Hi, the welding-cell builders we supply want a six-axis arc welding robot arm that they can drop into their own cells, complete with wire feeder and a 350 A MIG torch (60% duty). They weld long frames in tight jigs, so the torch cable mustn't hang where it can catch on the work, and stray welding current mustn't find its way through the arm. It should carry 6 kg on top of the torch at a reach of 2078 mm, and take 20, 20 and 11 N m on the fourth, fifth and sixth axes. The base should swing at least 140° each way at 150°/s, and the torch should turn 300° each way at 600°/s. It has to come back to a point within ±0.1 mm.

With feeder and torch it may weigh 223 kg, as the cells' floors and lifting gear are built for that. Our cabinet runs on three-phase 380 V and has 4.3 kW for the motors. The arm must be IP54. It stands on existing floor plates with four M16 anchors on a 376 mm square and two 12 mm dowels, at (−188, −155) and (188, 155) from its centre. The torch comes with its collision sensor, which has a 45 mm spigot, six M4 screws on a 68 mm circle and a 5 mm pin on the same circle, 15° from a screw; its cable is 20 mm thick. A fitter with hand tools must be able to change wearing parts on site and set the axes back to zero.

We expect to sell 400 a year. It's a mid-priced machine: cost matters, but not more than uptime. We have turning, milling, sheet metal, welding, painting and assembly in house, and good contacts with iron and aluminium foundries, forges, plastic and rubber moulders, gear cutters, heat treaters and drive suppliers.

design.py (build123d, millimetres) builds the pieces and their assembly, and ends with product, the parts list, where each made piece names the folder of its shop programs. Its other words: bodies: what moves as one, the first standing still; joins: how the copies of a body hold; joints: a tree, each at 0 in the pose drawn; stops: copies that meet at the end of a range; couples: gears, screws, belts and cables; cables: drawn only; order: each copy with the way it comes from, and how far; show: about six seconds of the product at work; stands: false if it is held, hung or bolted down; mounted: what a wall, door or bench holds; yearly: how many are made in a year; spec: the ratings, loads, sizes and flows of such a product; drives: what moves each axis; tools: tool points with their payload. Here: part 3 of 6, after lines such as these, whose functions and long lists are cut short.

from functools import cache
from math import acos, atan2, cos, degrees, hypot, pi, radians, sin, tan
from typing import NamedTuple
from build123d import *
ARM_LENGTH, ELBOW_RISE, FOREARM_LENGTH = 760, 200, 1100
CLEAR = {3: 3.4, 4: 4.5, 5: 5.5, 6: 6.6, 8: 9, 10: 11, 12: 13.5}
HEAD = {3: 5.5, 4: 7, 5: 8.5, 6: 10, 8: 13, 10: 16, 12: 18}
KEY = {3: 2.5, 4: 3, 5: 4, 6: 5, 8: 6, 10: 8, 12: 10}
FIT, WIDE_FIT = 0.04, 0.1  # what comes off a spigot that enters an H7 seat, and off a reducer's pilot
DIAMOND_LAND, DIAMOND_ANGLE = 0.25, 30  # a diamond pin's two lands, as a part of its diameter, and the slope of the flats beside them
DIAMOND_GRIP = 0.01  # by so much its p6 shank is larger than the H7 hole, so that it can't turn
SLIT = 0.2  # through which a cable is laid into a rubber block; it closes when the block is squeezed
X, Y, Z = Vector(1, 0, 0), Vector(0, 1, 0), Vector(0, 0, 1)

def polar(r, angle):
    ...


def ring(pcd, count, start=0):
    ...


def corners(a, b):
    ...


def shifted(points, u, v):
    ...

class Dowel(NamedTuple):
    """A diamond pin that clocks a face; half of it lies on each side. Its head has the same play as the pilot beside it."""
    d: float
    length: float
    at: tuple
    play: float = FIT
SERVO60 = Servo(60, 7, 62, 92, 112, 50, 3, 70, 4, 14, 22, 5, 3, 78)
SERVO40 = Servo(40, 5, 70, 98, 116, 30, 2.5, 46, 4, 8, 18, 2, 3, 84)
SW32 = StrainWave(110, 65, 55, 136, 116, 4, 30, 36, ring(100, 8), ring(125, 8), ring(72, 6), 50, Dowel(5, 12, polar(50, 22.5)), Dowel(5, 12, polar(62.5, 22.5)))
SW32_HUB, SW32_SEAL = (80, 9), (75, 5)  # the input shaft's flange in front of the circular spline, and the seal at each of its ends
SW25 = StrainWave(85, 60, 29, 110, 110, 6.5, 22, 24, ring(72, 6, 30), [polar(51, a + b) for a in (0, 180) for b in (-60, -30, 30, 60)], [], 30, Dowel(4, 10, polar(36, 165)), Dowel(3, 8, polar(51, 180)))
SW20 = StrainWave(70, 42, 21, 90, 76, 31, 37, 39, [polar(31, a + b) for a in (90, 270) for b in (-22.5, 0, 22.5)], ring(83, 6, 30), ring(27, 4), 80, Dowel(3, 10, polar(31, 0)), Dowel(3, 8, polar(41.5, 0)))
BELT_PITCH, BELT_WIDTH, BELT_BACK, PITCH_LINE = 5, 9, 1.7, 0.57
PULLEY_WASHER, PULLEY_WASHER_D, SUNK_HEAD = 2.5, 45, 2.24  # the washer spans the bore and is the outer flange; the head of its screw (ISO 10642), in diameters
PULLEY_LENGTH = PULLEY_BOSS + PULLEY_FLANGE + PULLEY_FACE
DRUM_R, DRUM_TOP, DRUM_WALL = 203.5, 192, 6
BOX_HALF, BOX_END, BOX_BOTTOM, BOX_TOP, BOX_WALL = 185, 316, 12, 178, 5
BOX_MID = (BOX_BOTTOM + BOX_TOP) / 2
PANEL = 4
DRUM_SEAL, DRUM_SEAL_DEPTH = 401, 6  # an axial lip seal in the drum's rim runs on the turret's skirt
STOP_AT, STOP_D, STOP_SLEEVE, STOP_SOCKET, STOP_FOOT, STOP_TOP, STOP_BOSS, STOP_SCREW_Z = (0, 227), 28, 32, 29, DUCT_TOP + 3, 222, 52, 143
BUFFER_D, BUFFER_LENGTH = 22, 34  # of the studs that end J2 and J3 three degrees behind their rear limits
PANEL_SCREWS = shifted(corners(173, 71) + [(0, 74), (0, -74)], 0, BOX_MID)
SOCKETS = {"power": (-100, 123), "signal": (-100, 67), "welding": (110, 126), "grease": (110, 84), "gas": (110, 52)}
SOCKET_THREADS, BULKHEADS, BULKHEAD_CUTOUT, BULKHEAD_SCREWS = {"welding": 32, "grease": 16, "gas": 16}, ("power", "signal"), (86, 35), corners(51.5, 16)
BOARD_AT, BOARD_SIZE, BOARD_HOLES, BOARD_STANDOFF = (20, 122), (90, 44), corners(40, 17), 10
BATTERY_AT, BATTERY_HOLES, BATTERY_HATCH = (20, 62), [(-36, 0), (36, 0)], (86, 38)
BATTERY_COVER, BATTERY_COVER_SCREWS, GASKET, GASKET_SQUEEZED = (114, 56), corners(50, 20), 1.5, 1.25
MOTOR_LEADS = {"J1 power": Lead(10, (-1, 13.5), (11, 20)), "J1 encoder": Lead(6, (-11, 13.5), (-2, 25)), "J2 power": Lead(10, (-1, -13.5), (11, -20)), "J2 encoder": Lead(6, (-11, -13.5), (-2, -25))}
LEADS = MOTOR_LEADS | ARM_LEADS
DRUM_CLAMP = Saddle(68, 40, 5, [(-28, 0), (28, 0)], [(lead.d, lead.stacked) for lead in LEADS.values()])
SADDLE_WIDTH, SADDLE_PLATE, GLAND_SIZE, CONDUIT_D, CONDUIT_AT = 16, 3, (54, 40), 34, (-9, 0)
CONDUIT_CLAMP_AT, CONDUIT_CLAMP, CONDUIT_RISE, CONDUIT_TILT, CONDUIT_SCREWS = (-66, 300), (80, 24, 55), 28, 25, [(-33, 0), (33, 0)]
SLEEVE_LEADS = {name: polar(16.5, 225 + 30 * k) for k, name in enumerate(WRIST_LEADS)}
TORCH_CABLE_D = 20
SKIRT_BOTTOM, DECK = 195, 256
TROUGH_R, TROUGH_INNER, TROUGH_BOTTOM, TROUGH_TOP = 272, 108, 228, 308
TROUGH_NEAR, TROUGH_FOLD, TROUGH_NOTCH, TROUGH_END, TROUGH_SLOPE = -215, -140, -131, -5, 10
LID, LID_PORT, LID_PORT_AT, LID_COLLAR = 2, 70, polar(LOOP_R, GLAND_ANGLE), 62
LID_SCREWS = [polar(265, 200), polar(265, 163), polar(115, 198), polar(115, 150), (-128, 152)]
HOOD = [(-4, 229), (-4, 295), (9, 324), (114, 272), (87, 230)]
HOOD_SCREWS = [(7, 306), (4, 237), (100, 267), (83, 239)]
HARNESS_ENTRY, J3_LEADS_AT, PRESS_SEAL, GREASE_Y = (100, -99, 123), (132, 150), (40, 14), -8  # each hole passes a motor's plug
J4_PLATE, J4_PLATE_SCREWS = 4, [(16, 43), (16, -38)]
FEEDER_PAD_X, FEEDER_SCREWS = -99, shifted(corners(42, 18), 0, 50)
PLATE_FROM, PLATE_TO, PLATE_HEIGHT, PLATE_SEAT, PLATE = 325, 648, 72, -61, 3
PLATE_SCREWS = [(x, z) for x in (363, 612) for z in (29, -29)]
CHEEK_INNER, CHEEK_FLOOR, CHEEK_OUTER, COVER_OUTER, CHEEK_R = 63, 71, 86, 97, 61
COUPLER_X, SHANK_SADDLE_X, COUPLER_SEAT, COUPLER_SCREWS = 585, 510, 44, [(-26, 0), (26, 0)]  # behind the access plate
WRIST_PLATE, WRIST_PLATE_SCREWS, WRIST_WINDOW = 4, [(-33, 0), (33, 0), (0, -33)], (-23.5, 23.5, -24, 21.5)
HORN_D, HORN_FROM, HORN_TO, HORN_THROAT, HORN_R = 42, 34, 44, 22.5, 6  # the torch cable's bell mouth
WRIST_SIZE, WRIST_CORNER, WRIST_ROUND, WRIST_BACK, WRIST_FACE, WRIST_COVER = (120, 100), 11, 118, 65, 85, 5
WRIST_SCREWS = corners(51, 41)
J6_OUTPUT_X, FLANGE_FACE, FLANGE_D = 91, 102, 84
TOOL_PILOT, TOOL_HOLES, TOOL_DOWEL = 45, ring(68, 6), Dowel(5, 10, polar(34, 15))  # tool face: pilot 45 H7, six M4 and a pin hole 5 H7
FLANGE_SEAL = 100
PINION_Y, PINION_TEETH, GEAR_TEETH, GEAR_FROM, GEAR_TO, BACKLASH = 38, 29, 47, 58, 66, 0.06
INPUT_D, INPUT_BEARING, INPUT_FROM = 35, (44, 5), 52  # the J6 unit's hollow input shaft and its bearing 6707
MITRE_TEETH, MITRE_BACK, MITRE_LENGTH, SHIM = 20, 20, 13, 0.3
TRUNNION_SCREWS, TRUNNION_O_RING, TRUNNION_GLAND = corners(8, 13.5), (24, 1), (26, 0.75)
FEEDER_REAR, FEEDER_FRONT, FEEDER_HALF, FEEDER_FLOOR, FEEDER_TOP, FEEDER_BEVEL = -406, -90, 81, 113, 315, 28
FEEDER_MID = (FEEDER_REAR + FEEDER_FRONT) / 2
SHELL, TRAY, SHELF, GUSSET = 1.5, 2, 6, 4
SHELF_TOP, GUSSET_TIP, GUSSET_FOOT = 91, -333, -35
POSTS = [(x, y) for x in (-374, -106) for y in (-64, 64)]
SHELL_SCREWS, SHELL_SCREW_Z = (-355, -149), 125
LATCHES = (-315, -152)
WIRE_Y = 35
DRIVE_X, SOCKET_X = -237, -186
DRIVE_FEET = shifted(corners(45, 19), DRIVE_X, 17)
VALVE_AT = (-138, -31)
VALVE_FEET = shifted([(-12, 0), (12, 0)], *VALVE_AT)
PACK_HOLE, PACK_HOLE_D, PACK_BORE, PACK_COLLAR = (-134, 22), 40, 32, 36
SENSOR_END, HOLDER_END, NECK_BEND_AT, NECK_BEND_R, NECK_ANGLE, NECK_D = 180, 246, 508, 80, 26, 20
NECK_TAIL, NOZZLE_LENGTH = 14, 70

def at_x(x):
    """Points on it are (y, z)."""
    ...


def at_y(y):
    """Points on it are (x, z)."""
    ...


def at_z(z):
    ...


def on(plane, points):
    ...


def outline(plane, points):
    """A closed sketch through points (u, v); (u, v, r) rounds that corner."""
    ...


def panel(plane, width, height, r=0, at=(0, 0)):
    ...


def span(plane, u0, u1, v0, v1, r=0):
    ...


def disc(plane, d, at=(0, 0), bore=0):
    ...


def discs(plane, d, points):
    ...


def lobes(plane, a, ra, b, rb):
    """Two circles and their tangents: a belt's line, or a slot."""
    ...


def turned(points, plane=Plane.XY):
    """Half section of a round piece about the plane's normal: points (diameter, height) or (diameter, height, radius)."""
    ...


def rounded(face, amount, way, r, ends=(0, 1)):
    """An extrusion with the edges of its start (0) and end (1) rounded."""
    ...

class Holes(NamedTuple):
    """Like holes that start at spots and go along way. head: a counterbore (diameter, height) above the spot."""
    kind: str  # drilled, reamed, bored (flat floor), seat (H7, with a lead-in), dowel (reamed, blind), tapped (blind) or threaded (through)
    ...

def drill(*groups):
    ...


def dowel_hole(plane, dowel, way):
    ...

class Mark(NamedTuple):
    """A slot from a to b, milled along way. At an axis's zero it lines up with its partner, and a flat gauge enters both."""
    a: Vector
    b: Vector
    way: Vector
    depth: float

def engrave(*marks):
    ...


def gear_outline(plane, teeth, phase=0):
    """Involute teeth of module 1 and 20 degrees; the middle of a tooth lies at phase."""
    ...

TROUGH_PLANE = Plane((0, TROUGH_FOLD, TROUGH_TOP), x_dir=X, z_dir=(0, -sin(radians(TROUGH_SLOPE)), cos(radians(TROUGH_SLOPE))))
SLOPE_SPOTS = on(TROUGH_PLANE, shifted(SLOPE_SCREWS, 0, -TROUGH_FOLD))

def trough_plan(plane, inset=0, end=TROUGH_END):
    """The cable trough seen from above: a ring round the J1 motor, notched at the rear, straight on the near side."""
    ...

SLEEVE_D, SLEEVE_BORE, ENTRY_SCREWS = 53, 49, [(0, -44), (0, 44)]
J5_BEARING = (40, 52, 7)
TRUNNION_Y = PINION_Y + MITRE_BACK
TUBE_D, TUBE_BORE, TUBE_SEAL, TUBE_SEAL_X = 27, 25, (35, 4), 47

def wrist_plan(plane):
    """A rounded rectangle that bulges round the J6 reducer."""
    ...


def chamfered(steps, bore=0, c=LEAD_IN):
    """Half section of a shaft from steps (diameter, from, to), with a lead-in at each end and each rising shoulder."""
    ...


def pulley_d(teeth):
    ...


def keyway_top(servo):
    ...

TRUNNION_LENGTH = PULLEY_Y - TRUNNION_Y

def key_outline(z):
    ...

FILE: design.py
GEAR_WIDTH, GEAR_BORE = GEAR_TO - GEAR_FROM, INPUT_D - 0.02  # shrunk on


def make_j6_gear():
    with BuildPart() as part:
        extrude(gear_outline(at_z(0), GEAR_TEETH), GEAR_WIDTH, Z)
        extrude(disc(at_z(0), GEAR_BORE), GEAR_WIDTH, mode=Mode.SUBTRACT)
    return part.part


TRUNNION_STEPS = [(J5_BEARING[0] + 0.01, 0, CHEEK_FLOOR - TRUNNION_Y), (43, CHEEK_FLOOR - TRUNNION_Y, TRUNNION_LENGTH)]
TRUNNION_BORE, TRUNNION_SEAT = 14.5, (19, 5)  # the outer rings of the bearings 6800 slide in
CROSS_SEAL, CROSS_SEAL_Z = (17, 5), 7  # between the bearings; it keeps the mitre room's grease off the belt
TRUNNION_FIXING = Holes("drilled", on(at_z(10), TRUNNION_SCREWS), -Z, CLEAR[3], 10, (6, TRUNNION_LENGTH - 10))


def make_trunnion():
    with BuildPart() as part:
        revolve(turned(chamfered(TRUNNION_STEPS, TRUNNION_BORE)), Axis.Z)
        drill(Holes("seat", [Z * 0], Z, *TRUNNION_SEAT), Holes("seat", [Z * TRUNNION_LENGTH], -Z, *TRUNNION_SEAT), TRUNNION_FIXING)
        drill(Holes("bored", [Z * (TRUNNION_LENGTH - TRUNNION_SEAT[1])], -Z, CROSS_SEAL[0], TRUNNION_LENGTH - TRUNNION_SEAT[1] - CROSS_SEAL_Z))
    return part.part


# Tool flange and wrist tube: z = 0 at the reducer's output face
FLANGE_HEIGHT, PILOT_DEPTH = FLANGE_FACE - J6_OUTPUT_X, 4
FLANGE_STEPS = [(SW25.wave - FIT, -1.5, 0), (FLANGE_D, 0, FLANGE_HEIGHT)]
FLANGE_FIXING = Holes("drilled", on(at_z(6), SW25.output_holes), -Z, CLEAR[4], 6, (7.5, FLANGE_HEIGHT - 6))
TOOL_THREADS = Holes("threaded", on(at_z(FLANGE_HEIGHT), TOOL_HOLES), -Z, 4, FLANGE_HEIGHT)
FLANGE_DOWELS = [Holes("reamed", [Vector(u, v, FLANGE_HEIGHT)], -Z, d, FLANGE_HEIGHT) for d, u, v in ((TOOL_DOWEL.d, *TOOL_DOWEL.at), (SW25.output_dowel.d, SW25.output_dowel.at[0], -SW25.output_dowel.at[1]))]
FLANGE_MARK = Mark(*on(at_z(FLANGE_HEIGHT), [(-FLANGE_D / 2 - 3, 0), (-FLANGE_D / 2 + 1, 0)]), -Z, 4)
TUBE_STEPS = [(TUBE_D + 0.04, HORN_TO + 1 - J6_OUTPUT_X, FLANGE_HEIGHT - PILOT_DEPTH)]


def make_tool_flange():
    with BuildPart() as part:
        revolve(turned(chamfered(FLANGE_STEPS, TUBE_D)), Axis.Z)
        drill(Holes("seat", [Z * FLANGE_HEIGHT], -Z, TOOL_PILOT, PILOT_DEPTH), FLANGE_FIXING, TOOL_THREADS, *FLANGE_DOWELS)
        engrave(FLANGE_MARK)
    return part.part


def make_wrist_tube():
    with BuildPart() as part:
        revolve(turned(chamfered(TUBE_STEPS, TUBE_BORE)), Axis.Z)
    return part.part


LINER_BORE, LINER_STEPS = 23, [(TUBE_BORE - 0.2, *TUBE_STEPS[0][1:]), (30, TUBE_STEPS[0][2], TUBE_STEPS[0][2] + 1.5)]


def make_wrist_liner():
    """Keeps the torch cable off the turning tube, behind the wrist's bell mouth. The sensor's spigot shuts its collar in."""
    with BuildPart() as part:
        revolve(turned(chamfered(LINER_STEPS, LINER_BORE, 0.3)), Axis.Z)
    return part.part


WRIST_COVER_FIXING = Holes("drilled", on(at_z(2.6), WRIST_SCREWS), -Z, CLEAR[4], 2.6, (8, WRIST_COVER - 2.6))
WRIST_COVER_HOLES = [Holes("seat", [Z * WRIST_COVER], -Z, FLANGE_SEAL, WRIST_COVER), WRIST_COVER_FIXING]
COVER_MARK = Mark(*on(at_z(WRIST_COVER), [(-WRIST_SIZE[0] / 2 - 3, 0), (-FLANGE_SEAL / 2 - 5, 0)]), -Z, 1.5)


def make_wrist_cover():
    plan = wrist_plan(at_z(0))
    with BuildPart() as part:
        extrude(plan, WRIST_COVER, Z)
        drill(*WRIST_COVER_HOLES)
        engrave(COVER_MARK)
    return part.part


STOP_STEPS = [(STOP_D - 0.2, 0, STOP_TOP - STOP_SOCKET)]


def make_stop_pin():
    with BuildPart() as part:
        revolve(turned(chamfered(STOP_STEPS, c=1)), Axis.Z)
    return part.part


# ---------------------------------------------------------------- sheet metal

class Blank(NamedTuple):
    """A flat piece: its outline, what is cut out of it, and the holes that are drilled or tapped afterwards."""
    thickness: float
    shape: Face
    cutouts: list
    holes: list = []


FLAT = Plane.XY


def flat_holes(kind, thickness, points, d):
    return Holes(kind, on(at_z(thickness), points), -Z, d, thickness)


def slots(points, screw):
    """Slots in which a motor's plate slides to tension its belt."""
    return [lobes(FLAT, (u - 1.5, v), CLEAR[screw] / 2, (u + 1.5, v), CLEAR[screw] / 2) for u, v in points]


GUSSET_HALF, GUSSET_TOP, GUSSET_BACK = FEEDER_HALF - 1, SHELF_TOP - SHELF, FEEDER_PAD_X - SHELF
SCREW_RELIEFS = [span(FLAT, y - 5, y + 5, GUSSET_TOP - 3, GUSSET_TOP + 3, 2) for x, y in POSTS[2:]]  # under the front posts' studs

BLANKS = {
    "feeder_gusset": Blank(GUSSET, outline(FLAT, [(GUSSET_BACK, GUSSET_FOOT), (GUSSET_BACK, GUSSET_TOP), (GUSSET_TIP, GUSSET_TOP), (GUSSET_TIP, GUSSET_TOP - 4), (GUSSET_BACK - 14, GUSSET_FOOT)]), []),
    "bracket_plate": Blank(SHELF, span(FLAT, -GUSSET_HALF, GUSSET_HALF, GUSSET_FOOT, GUSSET_TOP).cut(*SCREW_RELIEFS).face(),
                           discs(FLAT, CLEAR[8], FEEDER_SCREWS) + [disc(FLAT, 22, (GREASE_Y, 0))]),  # the large hole leads to the J3 grease plug
    "connector_plate": Blank(PANEL, panel(FLAT, 2 * BOX_HALF, BOX_TOP - BOX_BOTTOM, 9, (0, BOX_MID)),
                             discs(FLAT, CLEAR[4], PANEL_SCREWS) + [disc(FLAT, d + 0.4, SOCKETS[name]) for name, d in SOCKET_THREADS.items()] + [panel(FLAT, *BULKHEAD_CUTOUT, 2, SOCKETS[name]) for name in BULKHEADS]
                             + [panel(FLAT, *BATTERY_HATCH, 4, BATTERY_AT)],
                             [flat_holes("reamed", PANEL, shifted(BOARD_HOLES, *BOARD_AT), 4.2), flat_holes("threaded", PANEL, shifted(BATTERY_COVER_SCREWS, *BATTERY_AT), 4),
                              flat_holes("threaded", PANEL, [p for name in BULKHEADS for p in shifted(BULKHEAD_SCREWS, *SOCKETS[name])], 4)]),
    "battery_cover": Blank(PANEL, panel(FLAT, *BATTERY_COVER, 5), discs(FLAT, CLEAR[4], BATTERY_COVER_SCREWS), [flat_holes("threaded", PANEL, BATTERY_HOLES, 3)]),
    "battery_gasket": Blank(GASKET, panel(FLAT, *BATTERY_COVER, 5), discs(FLAT, CLEAR[4], BATTERY_COVER_SCREWS) + [panel(FLAT, *BATTERY_HATCH, 4)]),
    "hood_plate": Blank(LID, outline(FLAT, [(*p, 2) for p in HOOD]), discs(FLAT, CLEAR[4], HOOD_SCREWS)),
    "access_plate": Blank(PLATE, lobes(FLAT, (PLATE_FROM + PLATE_HEIGHT / 2, 0), PLATE_HEIGHT / 2, (PLATE_TO - PLATE_HEIGHT / 2, 0), PLATE_HEIGHT / 2), discs(FLAT, CLEAR[4], PLATE_SCREWS)),
    "j4_motor_plate": Blank(J4_PLATE, outline(FLAT, [(-31, -31, 9), (6, -31, 2), (6, -45, 4), (27, -45, 4), (31, -25), (31, 25), (27, 50, 4), (6, 50, 4), (6, 31, 2), (-31, 31, 9)]),
                            [disc(FLAT, SERVO60.pilot + 0.3), *slots(J4_PLATE_SCREWS, 5)], [flat_holes("threaded", J4_PLATE, ring(SERVO60.pcd, 4, 45), SERVO60.screw)]),
    "wrist_motor_plate": Blank(WRIST_PLATE, outline(FLAT, [(-41, -9, 4), (-26, -26, 4), (-8, -39, 4), (8, -39, 4), (26, -26, 4), (41, -9, 4), (41, 9, 4), (27, 24, 4), (-27, 24, 4), (-41, 9, 4)]),
                               [disc(FLAT, SERVO40.pilot + 0.3), *slots(WRIST_PLATE_SCREWS, 4)], [flat_holes("threaded", WRIST_PLATE, ring(SERVO40.pcd, 4, 45), SERVO40.screw)]),
    "small_pulley_washer": Blank(PULLEY_WASHER, disc(FLAT, PULLEY_WASHER_D), [], [flat_holes("drilled", PULLEY_WASHER, [(0, 0)], CLEAR[3])._replace(sink=3 * SUNK_HEAD)]),
    "feeder_shelf": Blank(SHELF, span(FLAT, FEEDER_REAR + 11, FEEDER_FRONT + 5, -FEEDER_HALF - 4, FEEDER_HALF + 4, 4), [disc(FLAT, PACK_HOLE_D, PACK_HOLE)], [flat_holes("threaded", SHELF, POSTS, 6)]),
}


def make_flat(name):
    blank = BLANKS[name]
    with BuildPart() as part:
        extrude(blank.shape, blank.thickness, Z)
        for cutout in blank.cutouts:
            extrude(cutout, blank.thickness, Z, mode=Mode.SUBTRACT)
        drill(*blank.holes)
    return part.part


LID_SLOPE_FIXING = Holes("drilled", [p + TROUGH_PLANE.z_dir * LID for p in SLOPE_SPOTS], -TROUGH_PLANE.z_dir, CLEAR[4], LID)
LID_FIXING = Holes("drilled", on(at_z(TROUGH_TOP + LID), LID_SCREWS), -Z, CLEAR[4], LID)


def make_trough_lid():
    drop, lean = 100 * tan(radians(TROUGH_SLOPE)), LID * tan(radians(TROUGH_SLOPE / 2))
    profile = [(200, TROUGH_TOP), (200, TROUGH_TOP + LID), (TROUGH_FOLD - lean, TROUGH_TOP + LID, 2 * LID), (TROUGH_FOLD - lean - 100, TROUGH_TOP + LID - drop), (TROUGH_FOLD - 100, TROUGH_TOP - drop), (TROUGH_FOLD, TROUGH_TOP, LID)]
    with BuildPart() as part:
        extrude(outline(at_x(-300), profile), 320, X)
        extrude(trough_plan(at_z(DECK)), 80, Z, mode=Mode.INTERSECT)
        extrude(disc(at_z(DECK), LID_PORT, LID_PORT_AT), 80, mode=Mode.SUBTRACT)
        drill(LID_FIXING, LID_SLOPE_FIXING)
    return part.part


def channel(plane, half, base, tip, t):
    """A U of sheet t, bent at an inside radius of t: 2 x half wide, from its back at base to its legs' ends at tip."""
    inner = base + t if tip > base else base - t
    return outline(plane, [(-half, tip), (-half, base, 2 * t), (half, base, 2 * t), (half, tip), (half - t, tip), (half - t, inner, t), (t - half, inner, t), (t - half, tip)])


TRAY_HALF, TRAY_LENGTH, TRAY_RIM = FEEDER_HALF - SHELL, FEEDER_FRONT - FEEDER_REAR - 7, FEEDER_FLOOR + 20
TRAY_CUTOUTS = discs(FLAT, CLEAR[6], POSTS) + discs(FLAT, CLEAR[5], DRIVE_FEET) + discs(FLAT, CLEAR[4], VALVE_FEET) + [disc(FLAT, PACK_HOLE_D, PACK_HOLE)]
CLINCH_SHANK = 5.4  # of a self-clinching nut M4
CLINCH_HOLES = [Holes("drilled", on(at_y(side * TRAY_HALF), [(x, SHELL_SCREW_Z) for x in SHELL_SCREWS]), Y * -side, CLINCH_SHANK, TRAY) for side in (-1, 1)]


def make_feeder_tray():
    with BuildPart() as part:
        extrude(channel(at_x(FEEDER_MID), TRAY_HALF, FEEDER_FLOOR, TRAY_RIM, TRAY), TRAY_LENGTH / 2, both=True)
        extrude([at_z(FEEDER_FLOOR) * face for face in TRAY_CUTOUTS], TRAY, Z, mode=Mode.SUBTRACT)
        drill(*CLINCH_HOLES)
    return part.part


SHELL_FOOT, SHELL_EAVE, SHELL_CORNER, SHELL_SEAM = FEEDER_FLOOR + 3, FEEDER_TOP - FEEDER_BEVEL, FEEDER_TOP - FEEDER_BEVEL - 6, 0.3
VALVE_WINDOW, OUTLET_D, INLET_D, BEZEL_SCREWS, BEZEL_COLLAR = (6, 56, 148), 46, 17, corners(23.5, 21), 1.3
LATCH_SCREWS, KEEPER_SCREWS, LATCH_THROW, STUD_D = [(-14.5, -7), (14.5, -7)], [(-11.5, 7.5), (11.5, 7.5)], 6, 5
# End wall above the corner, from the side wall's bend toward the seam
GABLE = [(FEEDER_HALF - 2 * SHELL, SHELL_CORNER), (FEEDER_HALF - 2 * SHELL, SHELL_EAVE + 2 * SHELL), (FEEDER_HALF - FEEDER_BEVEL, FEEDER_TOP), (SHELL_SEAM, FEEDER_TOP), (SHELL_SEAM, SHELL_CORNER)]


BEZEL_THREADS = Holes("threaded", on(at_x(FEEDER_FRONT), shifted(BEZEL_SCREWS, WIRE_Y, ELBOW_RISE)), -X, 3, SHELL + BEZEL_COLLAR)


def roof_holes(side):
    """For the latches or their keepers."""
    return [p for x in LATCHES for p in shifted(LATCH_SCREWS if side < 0 else KEEPER_SCREWS, x, 0)]


def shell_fixing(side):
    return Holes("drilled", on(at_y(side * FEEDER_HALF), [(x, SHELL_SCREW_Z) for x in SHELL_SCREWS]), Y * -side, CLEAR[4], SHELL)


def make_feeder_shell(side):
    """The far shell is screwed to the tray. The near one is the door: it stands on two studs, and lifts off when its latches are drawn back."""
    t, half, length, lean = SHELL, FEEDER_HALF, FEEDER_FRONT - FEEDER_REAR, SHELL * tan(radians(22.5))
    handed = lambda points: [(side * p[0], *p[1:]) for p in points]
    roof = [(half, SHELL_CORNER), (half, SHELL_EAVE, 2 * t), (half - FEEDER_BEVEL, FEEDER_TOP, 2 * t), (SHELL_SEAM, FEEDER_TOP), (SHELL_SEAM, FEEDER_TOP - t), (half - FEEDER_BEVEL - lean, FEEDER_TOP - t, t), (half - t, SHELL_EAVE - lean, t), (half - t, SHELL_CORNER)]
    with BuildPart() as part:
        extrude(channel(Plane((FEEDER_MID, 0, SHELL_FOOT)), length / 2, side * half, side * SHELL_SEAM, t), SHELL_CORNER - SHELL_FOOT, Z)
        extrude(outline(at_x(FEEDER_MID), handed(roof)), length / 2 - 2 * t, both=True)
        extrude([outline(at_x(x), handed(GABLE)) for x in (FEEDER_REAR, FEEDER_FRONT - t)], t, X)
        if side < 0:
            extrude(span(at_x(FEEDER_FRONT), -VALVE_WINDOW[1], -VALVE_WINDOW[0], SHELL_FOOT - 1, VALVE_WINDOW[2]), t, -X, mode=Mode.SUBTRACT)
            extrude([lobes(at_y(-half), (x, SHELL_SCREW_Z - 0.25), STUD_D / 2 + 0.25, (x, SHELL_FOOT), STUD_D / 2 + 0.25) for x in SHELL_SCREWS], t, Y, mode=Mode.SUBTRACT)
        else:
            extrude([disc(at_x(x), d, (WIRE_Y, ELBOW_RISE)) for x, d in ((FEEDER_FRONT - t, OUTLET_D), (FEEDER_REAR, INLET_D))], t, X, mode=Mode.SUBTRACT)
            extrude(discs(at_x(FEEDER_FRONT - t), 3 + t, shifted(BEZEL_SCREWS, WIRE_Y, ELBOW_RISE)), BEZEL_COLLAR, -X)
            drill(BEZEL_THREADS, shell_fixing(side))
        extrude(discs(at_z(FEEDER_TOP), CLEAR[3], roof_holes(side)), t, -Z, mode=Mode.SUBTRACT)
    return part.part


def make_battery_board():
    """Feeds the six encoders from the cells while the cabinet is off."""
    with BuildPart() as part:
        extrude(panel(FLAT, *BOARD_SIZE), 1.6)
        extrude(discs(FLAT, 3.2, BOARD_HOLES), 1.6, mode=Mode.SUBTRACT)
    return part.part


# ---------------------------------------------------------------- bought parts

def hexagon(plane, across):
    return outline(plane, ring(across / cos(radians(30)), 6))


@cache
def make_screw(m, length):
    """ISO 4762."""
    with BuildPart() as part:
        revolve(turned([(0, -length), (0.77 * m, -length), (m, 0.12 * m - length), (m, 0), (HEAD[m], 0), (HEAD[m], 0.9 * m), (0.9 * HEAD[m], m), (0, m)]), Axis.Z)
        extrude(hexagon(at_z(m), KEY[m]), 0.55 * m, -Z, mode=Mode.SUBTRACT)
    return part.part


@cache
def make_button_screw(m, length):
    """ISO 7380."""
    head, height = 1.9 * m, 0.55 * m
    with BuildPart() as part:
        revolve(turned([(0, -length), (0.77 * m, -length), (m, 0.12 * m - length), (m, 0), (head, 0), (head, 0.15 * height), (0.91 * head, 0.4 * height), (0.8 * m, height), (0, height)]), Axis.Z)
        extrude(hexagon(at_z(height), KEY[m] - 0.5), 0.6 * height, -Z, mode=Mode.SUBTRACT)
    return part.part


@cache
def make_sunk_screw(m, length):
    """ISO 10642."""
    head = SUNK_HEAD * m
    with BuildPart() as part:
        revolve(turned([(0, -length), (0.8 * m, -length), (m, 0.1 * m - length), (m, (m - head) / 2), (head, 0), (0, 0)]), Axis.Z)
        extrude(hexagon(at_z(0), KEY[m] - 0.5), 0.4 * m, -Z, mode=Mode.SUBTRACT)
    return part.part


@cache
def make_set_screw(m, length):
    """ISO 4026."""
    with BuildPart() as part:
        revolve(turned([(0, -length), (0.8 * m, -length), (m, 0.1 * m - length), (m, 0), (0, 0)]), Axis.Z)
        extrude(hexagon(at_z(0), m / 2), 0.39 * length, -Z, mode=Mode.SUBTRACT)
    return part.part


def make_cone_screw(m, length):
    """ISO 4027."""
    with BuildPart() as part:
        revolve(turned([(0, -length), (0.5, -length), (m, (m - 0.5) / 2 - length), (m, 0), (0, 0)]), Axis.Z)
        extrude(hexagon(at_z(0), m / 2), 0.3 * length, -Z, mode=Mode.SUBTRACT)
    return part.part


def make_door_stud():
    with BuildPart() as part:
        revolve(turned([(0, -5), (4, -5), (4, 0), (STUD_D, 0), (STUD_D, SHELL + 0.4), (9, SHELL + 0.4), (9, SHELL + 1.2), (6, SHELL + 2.8), (0, SHELL + 2.8)]), Axis.Z)
        extrude(hexagon(at_z(SHELL + 2.8), 2.5), 1.6, -Z, mode=Mode.SUBTRACT)
    return part.part


@cache
def make_dowel(d, length, play):
    """A diamond pin. Its round shank lies under z = 0; its head bears on two lands only, and is relieved along x."""
    land = DIAMOND_LAND * d / 2
    waist = land + d / 2 * tan(radians(DIAMOND_ANGLE))
    with BuildPart() as part:
        revolve(turned(chamfered([(d + DIAMOND_GRIP, -length / 2, 0), (d - play, 0, length / 2)], c=0.1 * d)), Axis.Z)
        extrude([outline(FLAT, [(s * land, -d / 2), (s * d, -d / 2), (s * d, d / 2), (s * land, d / 2), (s * waist, 0)]) for s in (1, -1)], length / 2, Z, mode=Mode.SUBTRACT)
    return part.part


@cache
def make_ring(bore, outside, height):
    with BuildPart() as part:
        extrude(disc(FLAT, outside, bore=bore), height)
    return part.part


@cache
def make_bearing_ring(bore, outside, width, inner):
    """The balls and shields are drawn with the outer ring, and run in the inner ring's raceway."""
    race, rim = bore + 0.32 * (outside - bore), outside - 0.3 * (outside - bore)
    raceway = lambda d: [(d, width / 2 - 1), (d - 1, width / 2), (d, width / 2 + 1)]
    with BuildPart() as part:
        revolve(turned([(bore, 0, 0.3), (race, 0), *raceway(race), (race, width), (bore, width, 0.3)] if inner else
                       [(race + 0.06, 0.3), (rim, 0.3), (rim, 0), (outside, 0, 0.3), (outside, width, 0.3), (rim, width), (rim, width - 0.3), (race + 0.06, width - 0.3), *raceway(race + 0.06)[::-1]]), Axis.Z)
    return part.part


@cache
def make_lip_seal(shaft, outside, width):
    with BuildPart() as part:
        revolve(turned([(shaft + 1, 0), (outside, 0), (outside, width), (outside - 2, width), (outside - 2, 1.2), (shaft + 3, 1.2), (shaft + 2.5, width - 1), (shaft, width - 1.5), (shaft, width - 2)]), Axis.Z)
    return part.part


def make_drum_seal():
    """Steel cased; its lip leans outward, away from the cable room."""
    d, top, reach = DRUM_SEAL, DRUM_SEAL_DEPTH, DRUM_SEAL_DEPTH + SKIRT_BOTTOM - DRUM_TOP
    with BuildPart() as part:
        revolve(turned([(d - 6, 0), (d, 0), (d, top - 1), (d - 3.5, top - 1), (d + 1, reach), (d - 1, reach), (d - 6, top - 1)]), Axis.Z)
    return part.part


@cache
def make_o_ring(bore, cord):
    with BuildPart() as part:
        Torus((bore + cord) / 2, cord / 2)
    return part.part


def make_key():
    with BuildPart() as part:
        extrude(key_outline(0), SERVO40.key, X)
    return part.part


def case_fixing(rv):
    return Holes("drilled", on(at_z(rv.flange_from + rv.case_screw + 1), rv.case_holes), Z, CLEAR[rv.case_screw], rv.flange_to - rv.flange_from - rv.case_screw - 1, (HEAD[rv.case_screw] + 0.5, rv.case_screw + 1))


def carrier_threads(rv):
    return Holes("tapped", on(at_z(0), rv.output_holes), Z, rv.output_screw, 2 * rv.output_screw - 2)


def carrier_edge(rv, gap):
    """Where carrier and case part: the two main bearings with the ring of pins between them."""
    d, end = rv.carrier + gap, rv.length
    return [(d, 22 + gap), (d - 14, 29 + gap), (d - 14, end - 17 - gap), (d, end - 10 - gap), (d, end)]


def make_cycloid_case(rv):
    """Discs, pins and rollers are left out."""
    pilot, groove = rv.pilot - WIDE_FIT, rv.flange_to + 5
    with BuildPart() as part:
        revolve(turned([(rv.carrier + 0.1, 6), *carrier_edge(rv, 0.1), (pilot - 2, rv.length), (pilot, rv.length - 1),
                        (pilot, groove + 4), (rv.pilot - 4.8, groove + 4), (rv.pilot - 4.8, groove), (pilot, groove), (pilot, rv.flange_to), (rv.flange, rv.flange_to),
                        (rv.flange, rv.flange_from, 1), (rv.case, rv.flange_from, 1.5), (rv.case, 6, 1.5)]), Axis.Z)
        # The dowel's hole steps down to a knock-out hole, so that the pin is captive
        drill(case_fixing(rv), dowel_hole(at_z(rv.flange_to), rv.case_dowel, -Z), Holes("drilled", on(at_z(rv.flange_from), [rv.case_dowel.at]), Z, rv.case_dowel.d - 1, rv.flange_to - rv.flange_from))
    return part.part


def make_cycloid_carrier(rv):
    planet = 2 * hypot(*rv.planets[0]) - 0.65 * rv.hub - 0.4
    with BuildPart() as part:
        revolve(turned([(rv.hub + 2, 0), (rv.carrier - 1, 0), (rv.carrier - FIT, 0.5), *carrier_edge(rv, -FIT), (rv.hub + 2, rv.length)]), Axis.Z)
        extrude(discs(FLAT, planet + 3, rv.planets), 19, mode=Mode.SUBTRACT)
        # Spur gears on the crankshafts
        extrude(discs(at_z(8), planet, rv.planets), 10)
        extrude(discs(at_z(5), 0.35 * planet, rv.planets), 15)
        drill(carrier_threads(rv), dowel_hole(FLAT, rv.output_dowel, Z))
    return part.part


def make_input_gear(rv, servo):
    tip, shaft_end, end = 0.65 * rv.hub, rv.motor_at - servo.shaft_length, rv.motor_at - servo.pilot_height - 0.5
    with BuildPart() as part:
        revolve(turned([(CLEAR[servo.end_screw], 8), (tip, 8), (tip, 20), (tip - 4, 23), (tip - 4, shaft_end - 16), (rv.hub, shaft_end - 8), (rv.hub, end - 1), (rv.hub - 2, end), (servo.shaft, end), (servo.shaft, shaft_end), (CLEAR[servo.end_screw], shaft_end)]), Axis.Z)
        extrude(span(at_z(shaft_end), 0, keyway_top(servo), -servo.key / 2, servo.key / 2), end - shaft_end, mode=Mode.SUBTRACT)
    return part.part


def servo_outline(z, servo):
    """The square frame with a notch at each corner for a screw."""
    half, notch = servo.frame / 2, polar(servo.pcd / 2, 45)[0] - HEAD[servo.screw] / 2 - 0.6
    quarter = [(half, notch), (notch, notch, HEAD[servo.screw] / 2 - 0.5), (notch, half)]
    return outline(at_z(z), [(p[0] * c - p[1] * s, p[0] * s + p[1] * c, *p[2:]) for c, s in ((1, 0), (0, 1), (-1, 0), (0, -1)) for p in quarter])


def rotor_edge(servo, gap):
    """Front bearing, magnets and rear bearing."""
    journal, core = servo.shaft + 2 + gap, 0.5 * servo.frame + 10 * gap
    return [(journal, servo.flange + 8 - gap), (core, servo.flange + 8 - gap), (core, servo.stator - 10 + gap), (journal, servo.stator - 10 + gap)]


def servo_fixing(servo):
    return Holes("drilled", on(at_z(servo.flange), ring(servo.pcd, 4, 45)), -Z, CLEAR[servo.screw], servo.flange)


def plug_on(servo, z):
    """The power plug of a large motor, or the flat one of a small motor."""
    return disc(Plane((0, servo.frame / 2 - 1, z), x_dir=X, z_dir=Y), 30 if servo.frame > 100 else 12)


def plug_reach(servo):
    return servo.frame / 2 + (42 if servo.frame > 100 else 1.5)


def make_servo_stator(servo):
    with BuildPart() as part:
        extrude(panel(FLAT, servo.frame, servo.frame, servo.screw), servo.flange)
        extrude(servo_outline(servo.flange, servo), servo.stator - servo.flange, Z)
        extrude(disc(FLAT, servo.pilot - FIT), servo.pilot_height, -Z)
        if servo.plug_at < servo.stator:
            extrude(plug_on(servo, servo.plug_at), plug_reach(servo) - servo.frame / 2 + 1)
            extrude(span(at_y(servo.frame / 2 - 1), -24, 24, servo.flange, servo.plug_at + 36, 4), 15, Y)
        journal = servo.shaft + 2.1
        revolve(turned([(0, -10), (journal, -10), *rotor_edge(servo, 0.1), (journal, servo.stator), (0, servo.stator)]), Axis.Z, mode=Mode.SUBTRACT)
        drill(servo_fixing(servo))
    return part.part


def make_servo_brake(servo):
    with BuildPart() as part:
        extrude(servo_outline(servo.stator, servo), servo.brake - servo.stator, Z)
        if servo.plug_at > servo.stator:
            extrude(plug_on(servo, servo.plug_at), plug_reach(servo) - servo.frame / 2 + 1)
        extrude(disc(at_z(servo.stator), servo.shaft + 2.1), servo.brake - servo.stator, mode=Mode.SUBTRACT)
    return part.part


def make_servo_encoder(servo):
    d, large = 0.86 * servo.frame, servo.frame > 100
    with BuildPart() as part:
        add(rounded(disc(at_z(servo.brake), d), servo.length - servo.brake, Z, 2, [1]))
        if large:  # ribs, and the signal plug
            with Locations(Rot(0, 0, 90 * (servo.plug_at < servo.stator))):
                add([Solid.extrude(panel(at_z(servo.length), 4, d + 2, 0, (9 * k, 0)), Z * -7) for k in range(-5, 6)], mode=Mode.SUBTRACT)
            extrude(disc(Plane((0, d / 2 - 3, servo.brake + 6.5), x_dir=X, z_dir=Y), 12), 14)
        extrude(disc(at_z(servo.brake), servo.shaft + 2.1), 6, mode=Mode.SUBTRACT)
    return part.part


def rotor_thread(servo):
    return Holes("tapped", [Z * -servo.shaft_length], Z, servo.end_screw, 4 * servo.end_screw)


def make_servo_rotor(servo):
    tip, d, journal = -servo.shaft_length, servo.shaft - 0.02, servo.shaft + 2
    collar = -servo.pilot_height if servo.frame > 100 else tip + PULLEY_LENGTH - 1
    with BuildPart() as part:
        revolve(turned([(0, tip), (d - 1, tip), (d, tip + 0.5), (d, collar), (journal, collar), *rotor_edge(servo, 0), (journal, servo.brake + 5), (0, servo.brake + 5)]), Axis.Z)
        extrude(lobes(at_x(d / 2 - 1.5), (0, tip + 1 + servo.key / 2), servo.key / 2 - 0.01, (0, collar - 1 - servo.key / 2), servo.key / 2 - 0.01), 1.5 + 0.4 * servo.key, X)
        drill(rotor_thread(servo))
    return part.part


RACE_AT = 11


def vee(d, z):
    """The race of a crossed roller or ball bearing."""
    return [(d, z - 1.5), (d + 3, z), (d, z + 1.5)]


def wave_threads(sw):
    return Holes("tapped", on(at_z(-SW32_HUB[1]), sw.wave_holes), Z, 3, 8) if sw is SW32 else Holes("tapped", on(at_z(sw.length), sw.wave_holes), -Z, 3, 8)


J4_SPLINE_THREADS = Holes("tapped", on(at_z(0), SW32.output_holes), Z, 5, 12)
J5_OUTPUT_THREADS, J6_OUTPUT_THREADS = (Holes("tapped", on(at_z(0), sw.output_holes), Z, 4, 9) for sw in (SW20, SW25))
SW32_FIXING = Holes("drilled", on(at_z(SW32.flange_to - 15), SW32.flange_holes), Z, CLEAR[5], 15, (9, SW32.flange_to - SW32.flange_from - 15))
SW20_FIXING = Holes("drilled", on(at_z(SW20.flange_to), SW20.flange_holes), -Z, CLEAR[3], SW20.flange_to - SW20.flange_from)
SW25_FIXING = Holes("drilled", on(at_z(SW25.flange_to - 10), SW25.flange_holes), Z, CLEAR[3], 10, (6, SW25.flange_to - SW25.flange_from - 10))
DIAPHRAGM = 3


def make_wave_housing(sw, holes):
    """Flexspline, whose diaphragm closes that side, with the outer ring of the crossed roller bearing. The J5 unit is held by the front of its flange, the others by its back."""
    bore, flange, body, hub, inside = sw.output + 0.1, sw.flange - FIT, sw.body - FIT, sw.wave + 0.06, sw.flange_to - DIAPHRAGM + 0.3
    seal, width = SW32_SEAL
    back = [(hub, sw.length - width), (seal, sw.length - width), (seal, sw.length), (body, sw.length), (body, sw.flange_to)] if sw is SW32 else [(hub, sw.flange_to - 0.3), (bore, sw.flange_to - 0.3), (bore, sw.flange_to)]
    rim = [(flange, sw.flange_to), (flange, sw.flange_from)] + ([(body, sw.flange_from), (body, 3.5), (bore, 3.5)] if sw is SW20 else [(bore, sw.flange_from)])
    with BuildPart() as part:
        revolve(turned(back + rim + vee(bore, RACE_AT) + [(bore, inside), (hub, inside)]), Axis.Z)
        drill(holes, dowel_hole(at_z(sw.flange_from), sw.case_dowel, Z) if sw is SW20 else dowel_hole(at_z(sw.flange_to), sw.case_dowel, -Z))
    return part.part


def make_wave_output(sw, holes):
    """Circular spline with the inner ring of the crossed roller bearing."""
    d, top = sw.output - FIT, sw.flange_to - DIAPHRAGM
    front = [(sw.wave, SW32_SEAL[1]), SW32_SEAL, (SW32_SEAL[0], 0)] if sw is SW32 else [(sw.wave, 0)]
    with BuildPart() as part:
        revolve(turned([*front, (d, 0), *vee(d, RACE_AT), (d, top), (sw.wave, top), *[p for z in wave_races(sw)[::-1] for p in vee(sw.wave, z)[::-1]]]), Axis.Z)
        drill(holes, dowel_hole(FLAT, sw.output_dowel, Z))
    return part.part


def wave_races(sw):
    """The input's own bearings. The J5 unit has two; J4 and J6 have their second one in the housing."""
    return [5, sw.flange_to - 5] if sw is SW20 else [RACE_AT] if sw is SW32 else [5]


def make_wave_generator(sw):
    d, end, (hub, reach) = sw.wave - 0.06, J6_OUTPUT_X - INPUT_FROM, SW32_HUB
    front = [(sw.bore, -reach), (hub - FIT, -reach), (hub - FIT, -1), (d, -1)] if sw is SW32 else [(sw.bore, 2), (d, 2)]
    shaft = [(d, sw.length), (sw.bore, sw.length)] if sw.wave_holes else [(d, sw.length), (INPUT_D + 4, sw.length), (INPUT_D + 4, J6_OUTPUT_X - GEAR_TO), (INPUT_D, J6_OUTPUT_X - GEAR_TO), (INPUT_D, end - 0.5), (INPUT_D - 1, end), (sw.bore, end)]
    with BuildPart() as part:
        revolve(turned([*front, *[p for z in wave_races(sw) for p in vee(d, z)], *shaft]), Axis.Z)
        if sw.wave_holes:
            drill(wave_threads(sw))
    return part.part


def make_mitre_gear():
    """Module 1, 20 teeth, on a shim that sets the mesh. The shim's back is at z = 0 and the apex of the cone at MITRE_BACK. The spiral teeth are drawn straight."""
    apex, r, lean = Z * MITRE_BACK, MITRE_TEETH / 2, sin(radians(45))
    flank = [(-1.2, 1.0), (-0.5, 0.86), (0, 0.72), (0.5, 0.53), (1, 0.28)]
    heel = [Vector(r + h * lean, side * w, MITRE_BACK - r + h * lean) for side, run in ((1, flank), (-1, flank[::-1])) for h, w in run]
    tooth = Solid.make_loft([Wire.make_polygon([apex + (p - apex) * f for p in heel]) for f in (1, 0.7)], ruled=True)
    root, depth = r - 1.15 * lean, MITRE_BACK - r - 1.15 * lean
    with BuildPart() as part:
        revolve(turned([(SERVO40.shaft, SHIM), (12.5, SHIM), (12.5, 1), (16, 1), (16, depth - 1.2), (2 * root, depth), (1.4 * root, MITRE_BACK - 0.7 * (MITRE_BACK - depth)), (11, MITRE_LENGTH - 0.5), (11, MITRE_LENGTH), (SERVO40.shaft, MITRE_LENGTH)]), Axis.Z)
        with PolarLocations(0, MITRE_TEETH):
            add(tooth)
        extrude(span(FLAT, 0, keyway_top(SERVO40), -1, 1), MITRE_LENGTH, mode=Mode.SUBTRACT)
    return part.part


def make_belt(a, teeth_a, b, teeth_b):
    """Its back, lying on the tips of both pulleys; the teeth are left out."""
    ra, rb = pulley_d(teeth_a) / 2, pulley_d(teeth_b) / 2
    with BuildPart() as part:
        extrude(lobes(FLAT, a, ra + BELT_BACK, b, rb + BELT_BACK), BELT_WIDTH, Z)
        extrude(lobes(FLAT, a, ra, b, rb), BELT_WIDTH, Z, mode=Mode.SUBTRACT)
    return part.part


def cable_holes(plane, holes, depth, ways):
    """Cuts a hole (diameter, place) for each cable, and a slit from each in its way. The holes are moulded 0.5 under the cables' size, and drawn as they sit."""
    for (d, (u, v)), way in zip(holes, ways):
        extrude(disc(plane, d, (u, v)), depth, plane.z_dir, mode=Mode.SUBTRACT)
        extrude(lobes(plane, (u, v), SLIT / 2, shifted([polar(60, way)], u, v)[0], SLIT / 2), depth, plane.z_dir, mode=Mode.SUBTRACT)


def outward(holes):
    return [degrees(atan2(v, u)) for _, (u, v) in holes]


def by_rows(holes):
    """The small cables' slits run along their rows to one end, and the welding lead's to the other."""
    return [0 if d == LEADS["welding"].d else 180 for d, _ in holes]


def placed(leads):
    return [(LEADS[name].d, at) for name, at in leads.items()]

LID_HOLES = [(CONDUIT_D, CONDUIT_AT)] + [(lead.d, lead.bunched) for lead in (*MOTOR_LEADS.values(), LEADS["welding"])]


def make_grommet(hole, sheet, bore, collar=0, holes=()):
    """collar: the diameter of a neck that a clip draws onto the cables, each of which then has a hole of its own."""
    rim, top = hole + 7, sheet + 2.5
    neck = [(collar, top), (collar, top + 16), (0, top + 16), (0, -2.5)] if collar else [(bore, top, 1), (bore, -2.5, 1)]
    with BuildPart() as part:
        revolve(turned([(hole, -2.5), (hole + 4, -0.5), (hole + 4, 0), (hole, 0), (hole, sheet), (rim, sheet), (rim, top, 1), *neck]), Axis.Z)
        cable_holes(at_z(-3), holes, top + 20, outward(holes))
    return part.part


def make_gland():
    """Seals the deck round each cable."""
    with BuildPart() as part:
        extrude(panel(FLAT, *GLAND_SIZE, 8), 8, -Z)
        extrude(panel(FLAT, GLAND_SIZE[0] + 6, GLAND_SIZE[1] + 6, 11), 3)
        cable_holes(at_z(-8), DRUM_CLAMP.holes, 11, by_rows(DRUM_CLAMP.holes))
    return part.part


def make_press_seal(leads):
    """Three bolts draw two steel rings together, which swell the rubber against the bore and onto each cable. Rings, bolts and rubber are drawn as one."""
    (d, length), holes = PRESS_SEAL, placed(leads)
    with BuildPart() as part:
        extrude(disc(FLAT, d), length)
        extrude([disc(at_z(z), d - 2, bore=d - 13) for z in (-2, length)], 2)
        extrude([hexagon(Plane((*p, -2)), 5) for p in ring(d - 7.5, 3, 52)], 2.5, -Z)
        cable_holes(at_z(-5), holes, length + 8, outward(holes))
    return part.part


ENTRY_CONE, ENTRY_FLANGE = [(66, 0), (58, 14)], 4
ENTRY_FIXING = Holes("drilled", on(at_z(ENTRY_FLANGE), ENTRY_SCREWS), -Z, CLEAR[4], ENTRY_FLANGE)


def make_entry_frame():
    """Its cone squeezes the insert as it is screwed down."""
    (foot, _), (top, height) = ENTRY_CONE
    with BuildPart() as part:
        extrude([lobes(FLAT, (0, 0), foot / 2 + 4, p, 7) for p in ENTRY_SCREWS], ENTRY_FLANGE, Z)
        extrude(disc(FLAT, foot + 8), height)
        revolve(turned([(0, 0), *ENTRY_CONE, (0, height)]), Axis.Z, mode=Mode.SUBTRACT)
        drill(ENTRY_FIXING)
    return part.part


def make_entry_insert():
    """Holds the torch cable and the wrist's leads still, in line with J4 and off the sleeve's turning edge."""
    holes = [(TORCH_CABLE_D, (0, 0))] + [(d, (u, -v)) for d, (u, v) in placed(SLEEVE_LEADS)]
    with BuildPart() as part:
        revolve(turned([(0, 4), (SLEEVE_D + 2, 4), (SLEEVE_D + 2, 0), *ENTRY_CONE, (0, ENTRY_CONE[1][1])]), Axis.Z)
        cable_holes(FLAT, holes, ENTRY_CONE[1][1], outward(holes))
    return part.part


def make_hose_clip(d):
    with BuildPart() as part:
        extrude(disc(FLAT, d + 1.4, bore=d), 9)
        extrude(disc(at_x(-11), 9, (d / 2 + 4.8, 4.5)), 22)
    return part.part


def make_plug(outside, length):
    """Rubber, drawn as it sits squeezed in its hole."""
    with BuildPart() as part:
        revolve(turned([(0, 0), (outside, 0, 1), (outside, length, 1), (0, length)]), Axis.Z)
    return part.part


def make_saddle(saddle):
    """Drawn as it sits; it is moulded a tenth higher."""
    with BuildPart() as part:
        add(rounded(panel(FLAT, saddle.length, SADDLE_WIDTH, 3), saddle.height, Z, 2.5, [0]))
        cable_holes(Plane((0, -SADDLE_WIDTH / 2, saddle.height / 2), x_dir=X, z_dir=Y), saddle.holes, SADDLE_WIDTH, by_rows(saddle.holes))
        extrude(discs(FLAT, CLEAR[saddle.screw], saddle.screws), saddle.height, mode=Mode.SUBTRACT)
    return part.part


def make_saddle_plate(saddle):
    with BuildPart() as part:
        extrude(panel(at_z(saddle.height), saddle.length, SADDLE_WIDTH, 3), SADDLE_PLATE)
        extrude(discs(at_z(saddle.height), CLEAR[saddle.screw], saddle.screws), SADDLE_PLATE, mode=Mode.SUBTRACT)
    return part.part


CONDUIT_WAY = Vector(0, *polar(1, -CONDUIT_TILT))  # up the arm, in the clamp's frame
CONDUIT_FIXING = Holes("drilled", on(at_z(CONDUIT_CLAMP[2] - 7), CONDUIT_SCREWS), -Z, CLEAR[5], CONDUIT_CLAMP[2] - 7, (9.5, 7))


def make_conduit_clamp(keep):
    """Foot or cap; they part on the axes of both bores. A rib takes a groove of the conduit and a ribbed liner the welding lead; both are left out."""
    length, width, height = CONDUIT_CLAMP
    across = Plane(Z * CONDUIT_RISE, x_dir=X, z_dir=CONDUIT_WAY)
    with BuildPart() as part:
        extrude(panel(FLAT, length, width, 4), height)
        extrude([disc(across, CONDUIT_D, CONDUIT_AT), disc(across, LEADS["welding"].d, LEADS["welding"].bunched)], width + 4, both=True, mode=Mode.SUBTRACT)
        drill(CONDUIT_FIXING)
        split(bisect_by=Plane(across.origin, z_dir=X.cross(CONDUIT_WAY)), keep=keep)
    return part.part


COUPLER_FIXING = Holes("drilled", on(at_z(3), COUPLER_SCREWS), -Z, CLEAR[4], 3)


def make_lead_coupler():
    """Socket and plug are drawn as one."""
    with BuildPart() as part:
        extrude(panel(FLAT, 64, 20, 4), 3)
        extrude(panel(at_z(3), 40, 26, 3), 18)
        extrude(span(at_z(21), -8, 12, -4, 4, 1), 3)
        drill(COUPLER_FIXING)
    return part.part


def make_hose_fitting():
    with BuildPart() as part:
        revolve(turned([(5, -8), (10, -8), (10, 0), (11, 0), (11, 20), (5, 20)]), Axis.Z)
        extrude(hexagon(FLAT, 14), 6)
        extrude(disc(FLAT, 5), 6, mode=Mode.SUBTRACT)
    return part.part


POST_HEIGHT = FEEDER_FLOOR - SHELF_TOP
POST_THREAD = Holes("tapped", [Z * POST_HEIGHT], -Z, 6, 9)


def make_feeder_post():
    """An insulator: the feeder's case floats, so that a stray wire end cannot send the welding current through the robot."""
    with BuildPart() as part:
        revolve(turned([(0, -SHELF), (6, -SHELF), (6, 0), (21, 0), (22, 0.5), (27, POST_HEIGHT), (0, POST_HEIGHT)]), Axis.Z)
        drill(POST_THREAD)
    return part.part


def make_clinch_nut():
    with BuildPart() as part:
        revolve(turned([(4, -0.9), (CLINCH_SHANK, -0.9), (CLINCH_SHANK, 0), (7.9, 0), (7.9, 2), (4, 2)]), Axis.Z)
    return part.part


BULKHEAD_FIXING = Holes("drilled", on(at_z(6), BULKHEAD_SCREWS), -Z, CLEAR[4], 6)


def make_bulkhead(columns, rows):
    """A housing of size 16B on its gasket, with its insert, key and lever."""
    with BuildPart() as part:
        extrude(panel(FLAT, 113, 43, 3), 6)
        extrude(panel(at_z(6), 93, 43, 4), 23)
        extrude(panel(FLAT, 78, 30, 2), 16, -Z)
        extrude(panel(at_z(29), 84, 34, 2), 14, -Z, mode=Mode.SUBTRACT)
        extrude(discs(at_z(15), 2.5, [(66 * (i / (columns - 1) - 0.5), 22 * (j / (rows - 1) - 0.5)) for i in range(columns) for j in range(rows)]), 9)
        extrude(span(at_z(15), 38, 43, -2, 2), 12)
        extrude(span(at_z(20), -40, 40, 20, 27, 2), 8)
        drill(BULKHEAD_FIXING)
    return part.part


def make_buffer():
    with BuildPart() as part:
        revolve(turned([(0, -13), (10, -13), (10, 0), (BUFFER_D, 0), (BUFFER_D, BUFFER_LENGTH, 3), (0, BUFFER_LENGTH)]), Axis.Z)
        extrude(hexagon(at_z(BUFFER_LENGTH), 8), 6, -Z, mode=Mode.SUBTRACT)
    return part.part


def make_socket(d, bore=0):
    """A round panel fitting: its thread passes down through the plate from z = 0."""
    with BuildPart() as part:
        revolve(turned([(0, -26), (d - 6, -26), (d - 6, -14), (d, -14), (d, 0), (d + 10, 0), (d + 10, 4), (d + 2, 4), (d + 2, 24), (d - 4, 24), (d - 4, 8), (0, 8)]), Axis.Z)
        extrude(disc(at_z(8), 0.4 * d), 12)
        extrude(span(at_z(8), d / 2 - 4, d / 2, -1.5, 1.5), 16)
        if bore:
            extrude(disc(FLAT, bore), 26, both=True, mode=Mode.SUBTRACT)
    return part.part


def make_lock_nut(d):
    with BuildPart() as part:
        extrude(hexagon(FLAT, d + 7), 6)
        extrude(disc(FLAT, d), 6, mode=Mode.SUBTRACT)
    return part.part


def make_battery_pack():
    with BuildPart() as part:
        extrude(panel(FLAT, 82, 16, 4), 3)
        extrude(panel(FLAT, 60, 34, 2), 10)
        extrude(discs(at_x(-25), 14.5, [(-8, 10), (8, 10)]), 50, X)
        extrude(discs(FLAT, CLEAR[3], BATTERY_HOLES), 3, mode=Mode.SUBTRACT)
    return part.part


# Wire drive, gas valve and fittings of the feeder, in the elbow's frame
TRAY_TOP, ROLL_D, DRIVE_MOTOR_AT, WELDING_LUG_Z = FEEDER_FLOOR + TRAY, 40, (DRIVE_X - 90, 154), 168
ROLL_AT, WIRE_AXIS = (DRIVE_X, ELBOW_RISE - ROLL_D / 2), Plane((0, WIRE_Y, ELBOW_RISE), x_dir=Y, z_dir=X)
DRIVE_THREADS = Holes("threaded", on(at_z(TRAY_TOP), DRIVE_FEET), Z, 5, 8)
DRIVE_OUTLET = Holes("bored", [WIRE_AXIS.origin + X * SOCKET_X], -X, 20, 16)
DRIVE_INLET = Holes("bored", [WIRE_AXIS.origin + X * (FEEDER_REAR + 14)], X, 16, 14)
VALVE_THREADS = Holes("tapped", on(at_z(TRAY_TOP), VALVE_FEET), Z, 4, 8)


def make_wire_drive():
    """Its rolls face the door."""
    with BuildPart() as part:
        extrude(panel(at_z(TRAY_TOP), 106, 72, 6, (DRIVE_X, 26)), 8)
        extrude(outline(at_y(43), [(DRIVE_X + 36, TRAY_TOP + 4), (DRIVE_X + 36, 250, 10), (DRIVE_X - 36, 250, 10), (DRIVE_MOTOR_AT[0] - 35, 186, 10), (DRIVE_MOTOR_AT[0] - 35, TRAY_TOP + 4, 10)]), 19, Y)
        add(rounded(disc(at_y(43), 66, DRIVE_MOTOR_AT), 90, -Y, 6, [1]))
        # Pressure roll on its arm, with the knob that sets its force
        extrude(disc(at_y(28), ROLL_D, (DRIVE_X, ELBOW_RISE + ROLL_D / 2 + 0.5)), 15, Y)
        extrude(lobes(at_y(22), (DRIVE_X - 30, 238), 8, (DRIVE_X + 34, 224), 12), 6, Y)
        extrude(disc(at_z(226), 18, (DRIVE_X + 38, 30)), 46)
        # Wire guides, and the block that takes the welding current
        extrude(span(at_y(20), DRIVE_X + 26, SOCKET_X, WELDING_LUG_Z - 10, ELBOW_RISE + 15, 3), 30, Y)
        extrude(disc(WIRE_AXIS.offset(FEEDER_REAR + 14), 22), DRIVE_X - 26 - FEEDER_REAR - 14)
        extrude(disc(WIRE_AXIS.offset(FEEDER_REAR), 2.5), FEEDER_FRONT - FEEDER_REAR, mode=Mode.SUBTRACT)
        revolve(turned([(0, 42), (12.1, 42), (12.1, 47.9), (44.4, 47.9), (44.4, 58.1), (0, 58.1)], Plane((ROLL_AT[0], 0, ROLL_AT[1]), x_dir=X, z_dir=Y)), Axis((ROLL_AT[0], 0, ROLL_AT[1]), Y), mode=Mode.SUBTRACT)
        drill(DRIVE_THREADS, DRIVE_OUTLET, DRIVE_INLET)
    return part.part


def make_feed_roll():
    with BuildPart() as part:
        revolve(turned([(0, 23), (18, 23), (18, 29), (ROLL_D, 29), (ROLL_D, WIRE_Y - 0.8), (ROLL_D - 2, WIRE_Y), (ROLL_D, WIRE_Y + 0.8), (ROLL_D, 42.9), (12, 42.9), (12, 48), (44, 48), (44, 58), (0, 58)]), Axis.Z)
    return part.part


def make_gas_valve():
    with BuildPart() as part:
        extrude(panel(at_z(TRAY_TOP), 40, 30, 3, VALVE_AT), 30)
        extrude(disc(at_z(TRAY_TOP + 30), 28, VALVE_AT), 34)
        drill(VALVE_THREADS)
    return part.part


def make_gas_coupling():
    with BuildPart() as part:
        revolve(turned([(6, 0), (14, 0), (14, 10), (22, 10), (22, 17), (18, 17), (18, 20), (22, 20), (22, 28), (6, 28)]), Axis.Z)
    return part.part


EURO_THREAD, PLUG_END = 33, 106  # the union nut's M33 x 2


def make_torch_socket():
    """Euro central connector. It stands inside the case, so that the cable's stiff plug ends at the case's front and leaves room for a wide bend."""
    with BuildPart() as part:
        revolve(turned([(4, -14), (20, -14), (20, 0), (EURO_THREAD, 0), (EURO_THREAD, 24), (4, 24)]), Axis.Z)
    return part.part


def make_torch_plug():
    with BuildPart() as part:
        revolve(turned([(EURO_THREAD, 12), (42, 12, 1), (42, 34, 1), (36, 34), (36, PLUG_END - 22), (24, PLUG_END), (4, PLUG_END), (4, 24), (EURO_THREAD, 24)]), Axis.Z)
    return part.part


BEZEL_FIXING = Holes("drilled", on(at_z(3), BEZEL_SCREWS), -Z, CLEAR[3], 3)


def make_outlet_bezel():
    with BuildPart() as part:
        extrude(panel(FLAT, 57, 52, 4), 3)
        extrude(disc(FLAT, OUTLET_D - 0.4), 4, -Z)
        extrude(disc(at_z(-4), 43), 7, mode=Mode.SUBTRACT)
        drill(BEZEL_FIXING)
    return part.part


def make_wire_inlet():
    with BuildPart() as part:
        revolve(turned([(3, -26), (16, -26), (16, 0), (24, 0), (24, 6), (18, 6), (18, 20), (3, 20)]), Axis.Z)
    return part.part


LATCH_THREADS, KEEPER_THREADS = (Holes("tapped", on(FLAT, points), Z, 3, 6) for points in (LATCH_SCREWS, KEEPER_SCREWS))


def bolt_plan(gap, throw):
    """The latch's bolt with its stop collar, or the way in which it slides."""
    return [span(at_z(4 - gap), -8 - gap, 8 + gap, -17, 8 + gap), span(at_z(4 - gap), -10.5 - gap, 10.5 + gap, -5 - throw, -2)]


def make_latch():
    """Screwed to the door; it drops over the keeper."""
    with BuildPart() as part:
        add(rounded(panel(FLAT, 38, 28, 2), 15, Z, 1.5, [1]))
        extrude(span(FLAT, -15.2, 15.2, 3.3, 11.7), 10.2, Z, mode=Mode.SUBTRACT)
        extrude(bolt_plan(0.05, LATCH_THROW), 4.1, Z, mode=Mode.SUBTRACT)
        drill(LATCH_THREADS)
    return part.part


def make_latch_bolt():
    with BuildPart() as part:
        extrude(bolt_plan(0, 0), 4, Z)
    return part.part


def make_latch_keeper():
    with BuildPart() as part:
        add(rounded(span(FLAT, -15, 15, 3.5, 11.5), 10, Z, 1, [1]))
        extrude(bolt_plan(0.1, 0), 4.2, Z, mode=Mode.SUBTRACT)
        drill(KEEPER_THREADS)
    return part.part


# Collision sensor and torch: z along J6 from the wrist centre
SENSOR_FIXING = Holes("drilled", on(at_z(FLANGE_FACE + 6), TOOL_HOLES), -Z, CLEAR[4], 6, (7.5, SENSOR_END - FLANGE_FACE))
HOLDER_PILOT, HOLDER_SCREWS, HOLDER_DOWEL, TORCH_TAIL = 44, ring(54, 4, 45), Dowel(4, 10, (27, 0)), FLANGE_FACE + 10
# The cable's pin is screwed into the core of a swivel, which stands still with the cable while the torch turns. A slip ring on the swivel's tail passes the sensor's pair to a lead, which plugs into the sensor
CORE_D, CORE_END, PIN_THREAD, PIN_FROM, SLIP_RING_D, SLIP_RING_END = 24, TORCH_TAIL + 70, (16, 14), TORCH_TAIL - 20, 38, TORCH_TAIL + 14
SENSOR_ROOM, SENSOR_ROOM_END, SENSOR_SOCKET = 54, 146, (30, 138)  # the socket's angle and height
HOLDER_THREADS = Holes("tapped", on(at_z(SENSOR_END), HOLDER_SCREWS), -Z, 3, 8)
HOLDER_FIXING = Holes("drilled", on(at_z(SENSOR_END + 14), HOLDER_SCREWS), -Z, CLEAR[3], 14, (6, 40))
NECK_TURN = Plane((0, -NECK_BEND_R, NECK_BEND_AT), x_dir=Y, z_dir=X)
NECK_END = Plane(NECK_TURN.from_local_coords(polar(NECK_BEND_R, NECK_ANGLE)), x_dir=X, z_dir=(0, -sin(radians(NECK_ANGLE)), cos(radians(NECK_ANGLE))))
NOZZLE_AT = NECK_END.offset(NECK_TAIL)


def make_collision_sensor():
    face = FLANGE_FACE
    with BuildPart() as part:
        revolve(turned([(TUBE_BORE, face - 2.2), (TOOL_PILOT - FIT, face - 2.2), (TOOL_PILOT - FIT, face), (86, face), (86, face + 6), (80, face + 8), (80, 152), (84, 153), (84, 161), (82, 162), (82, 178), (74, SENSOR_END), (HOLDER_PILOT, SENSOR_END), (HOLDER_PILOT, SENSOR_ROOM_END),
                        (SENSOR_ROOM, SENSOR_ROOM_END), (SENSOR_ROOM, face + 3), (TUBE_BORE, face + 3)]), Axis.Z)
        socket = Plane((*polar(SENSOR_ROOM / 2 - 1, SENSOR_SOCKET[0]), SENSOR_SOCKET[1]), z_dir=(*polar(1, SENSOR_SOCKET[0]), 0))
        extrude(disc(socket, 8), 7, mode=Mode.SUBTRACT)
        # A flat and a slot at each screw, and the hole of the reset pin
        with Locations(at_z(face + 8)), PolarLocations(43.5, len(TOOL_HOLES)):
            Box(10, 30, 36, align=(Align.CENTER, Align.CENTER, Align.MIN), mode=Mode.SUBTRACT)
        extrude(disc(Plane((*polar(40, 165), 148), z_dir=(*polar(-1, 165), 0)), 4), 5, mode=Mode.SUBTRACT)
        extrude([lobes(at_z(face + 6), p, 2, (p[0] * 1.3, p[1] * 1.3), 3.5) for p in TOOL_HOLES], 26, Z, mode=Mode.SUBTRACT)
        drill(SENSOR_FIXING, HOLDER_THREADS, dowel_hole(at_z(face), TOOL_DOWEL, Z), dowel_hole(at_z(SENSOR_END), HOLDER_DOWEL, -Z))
    return part.part
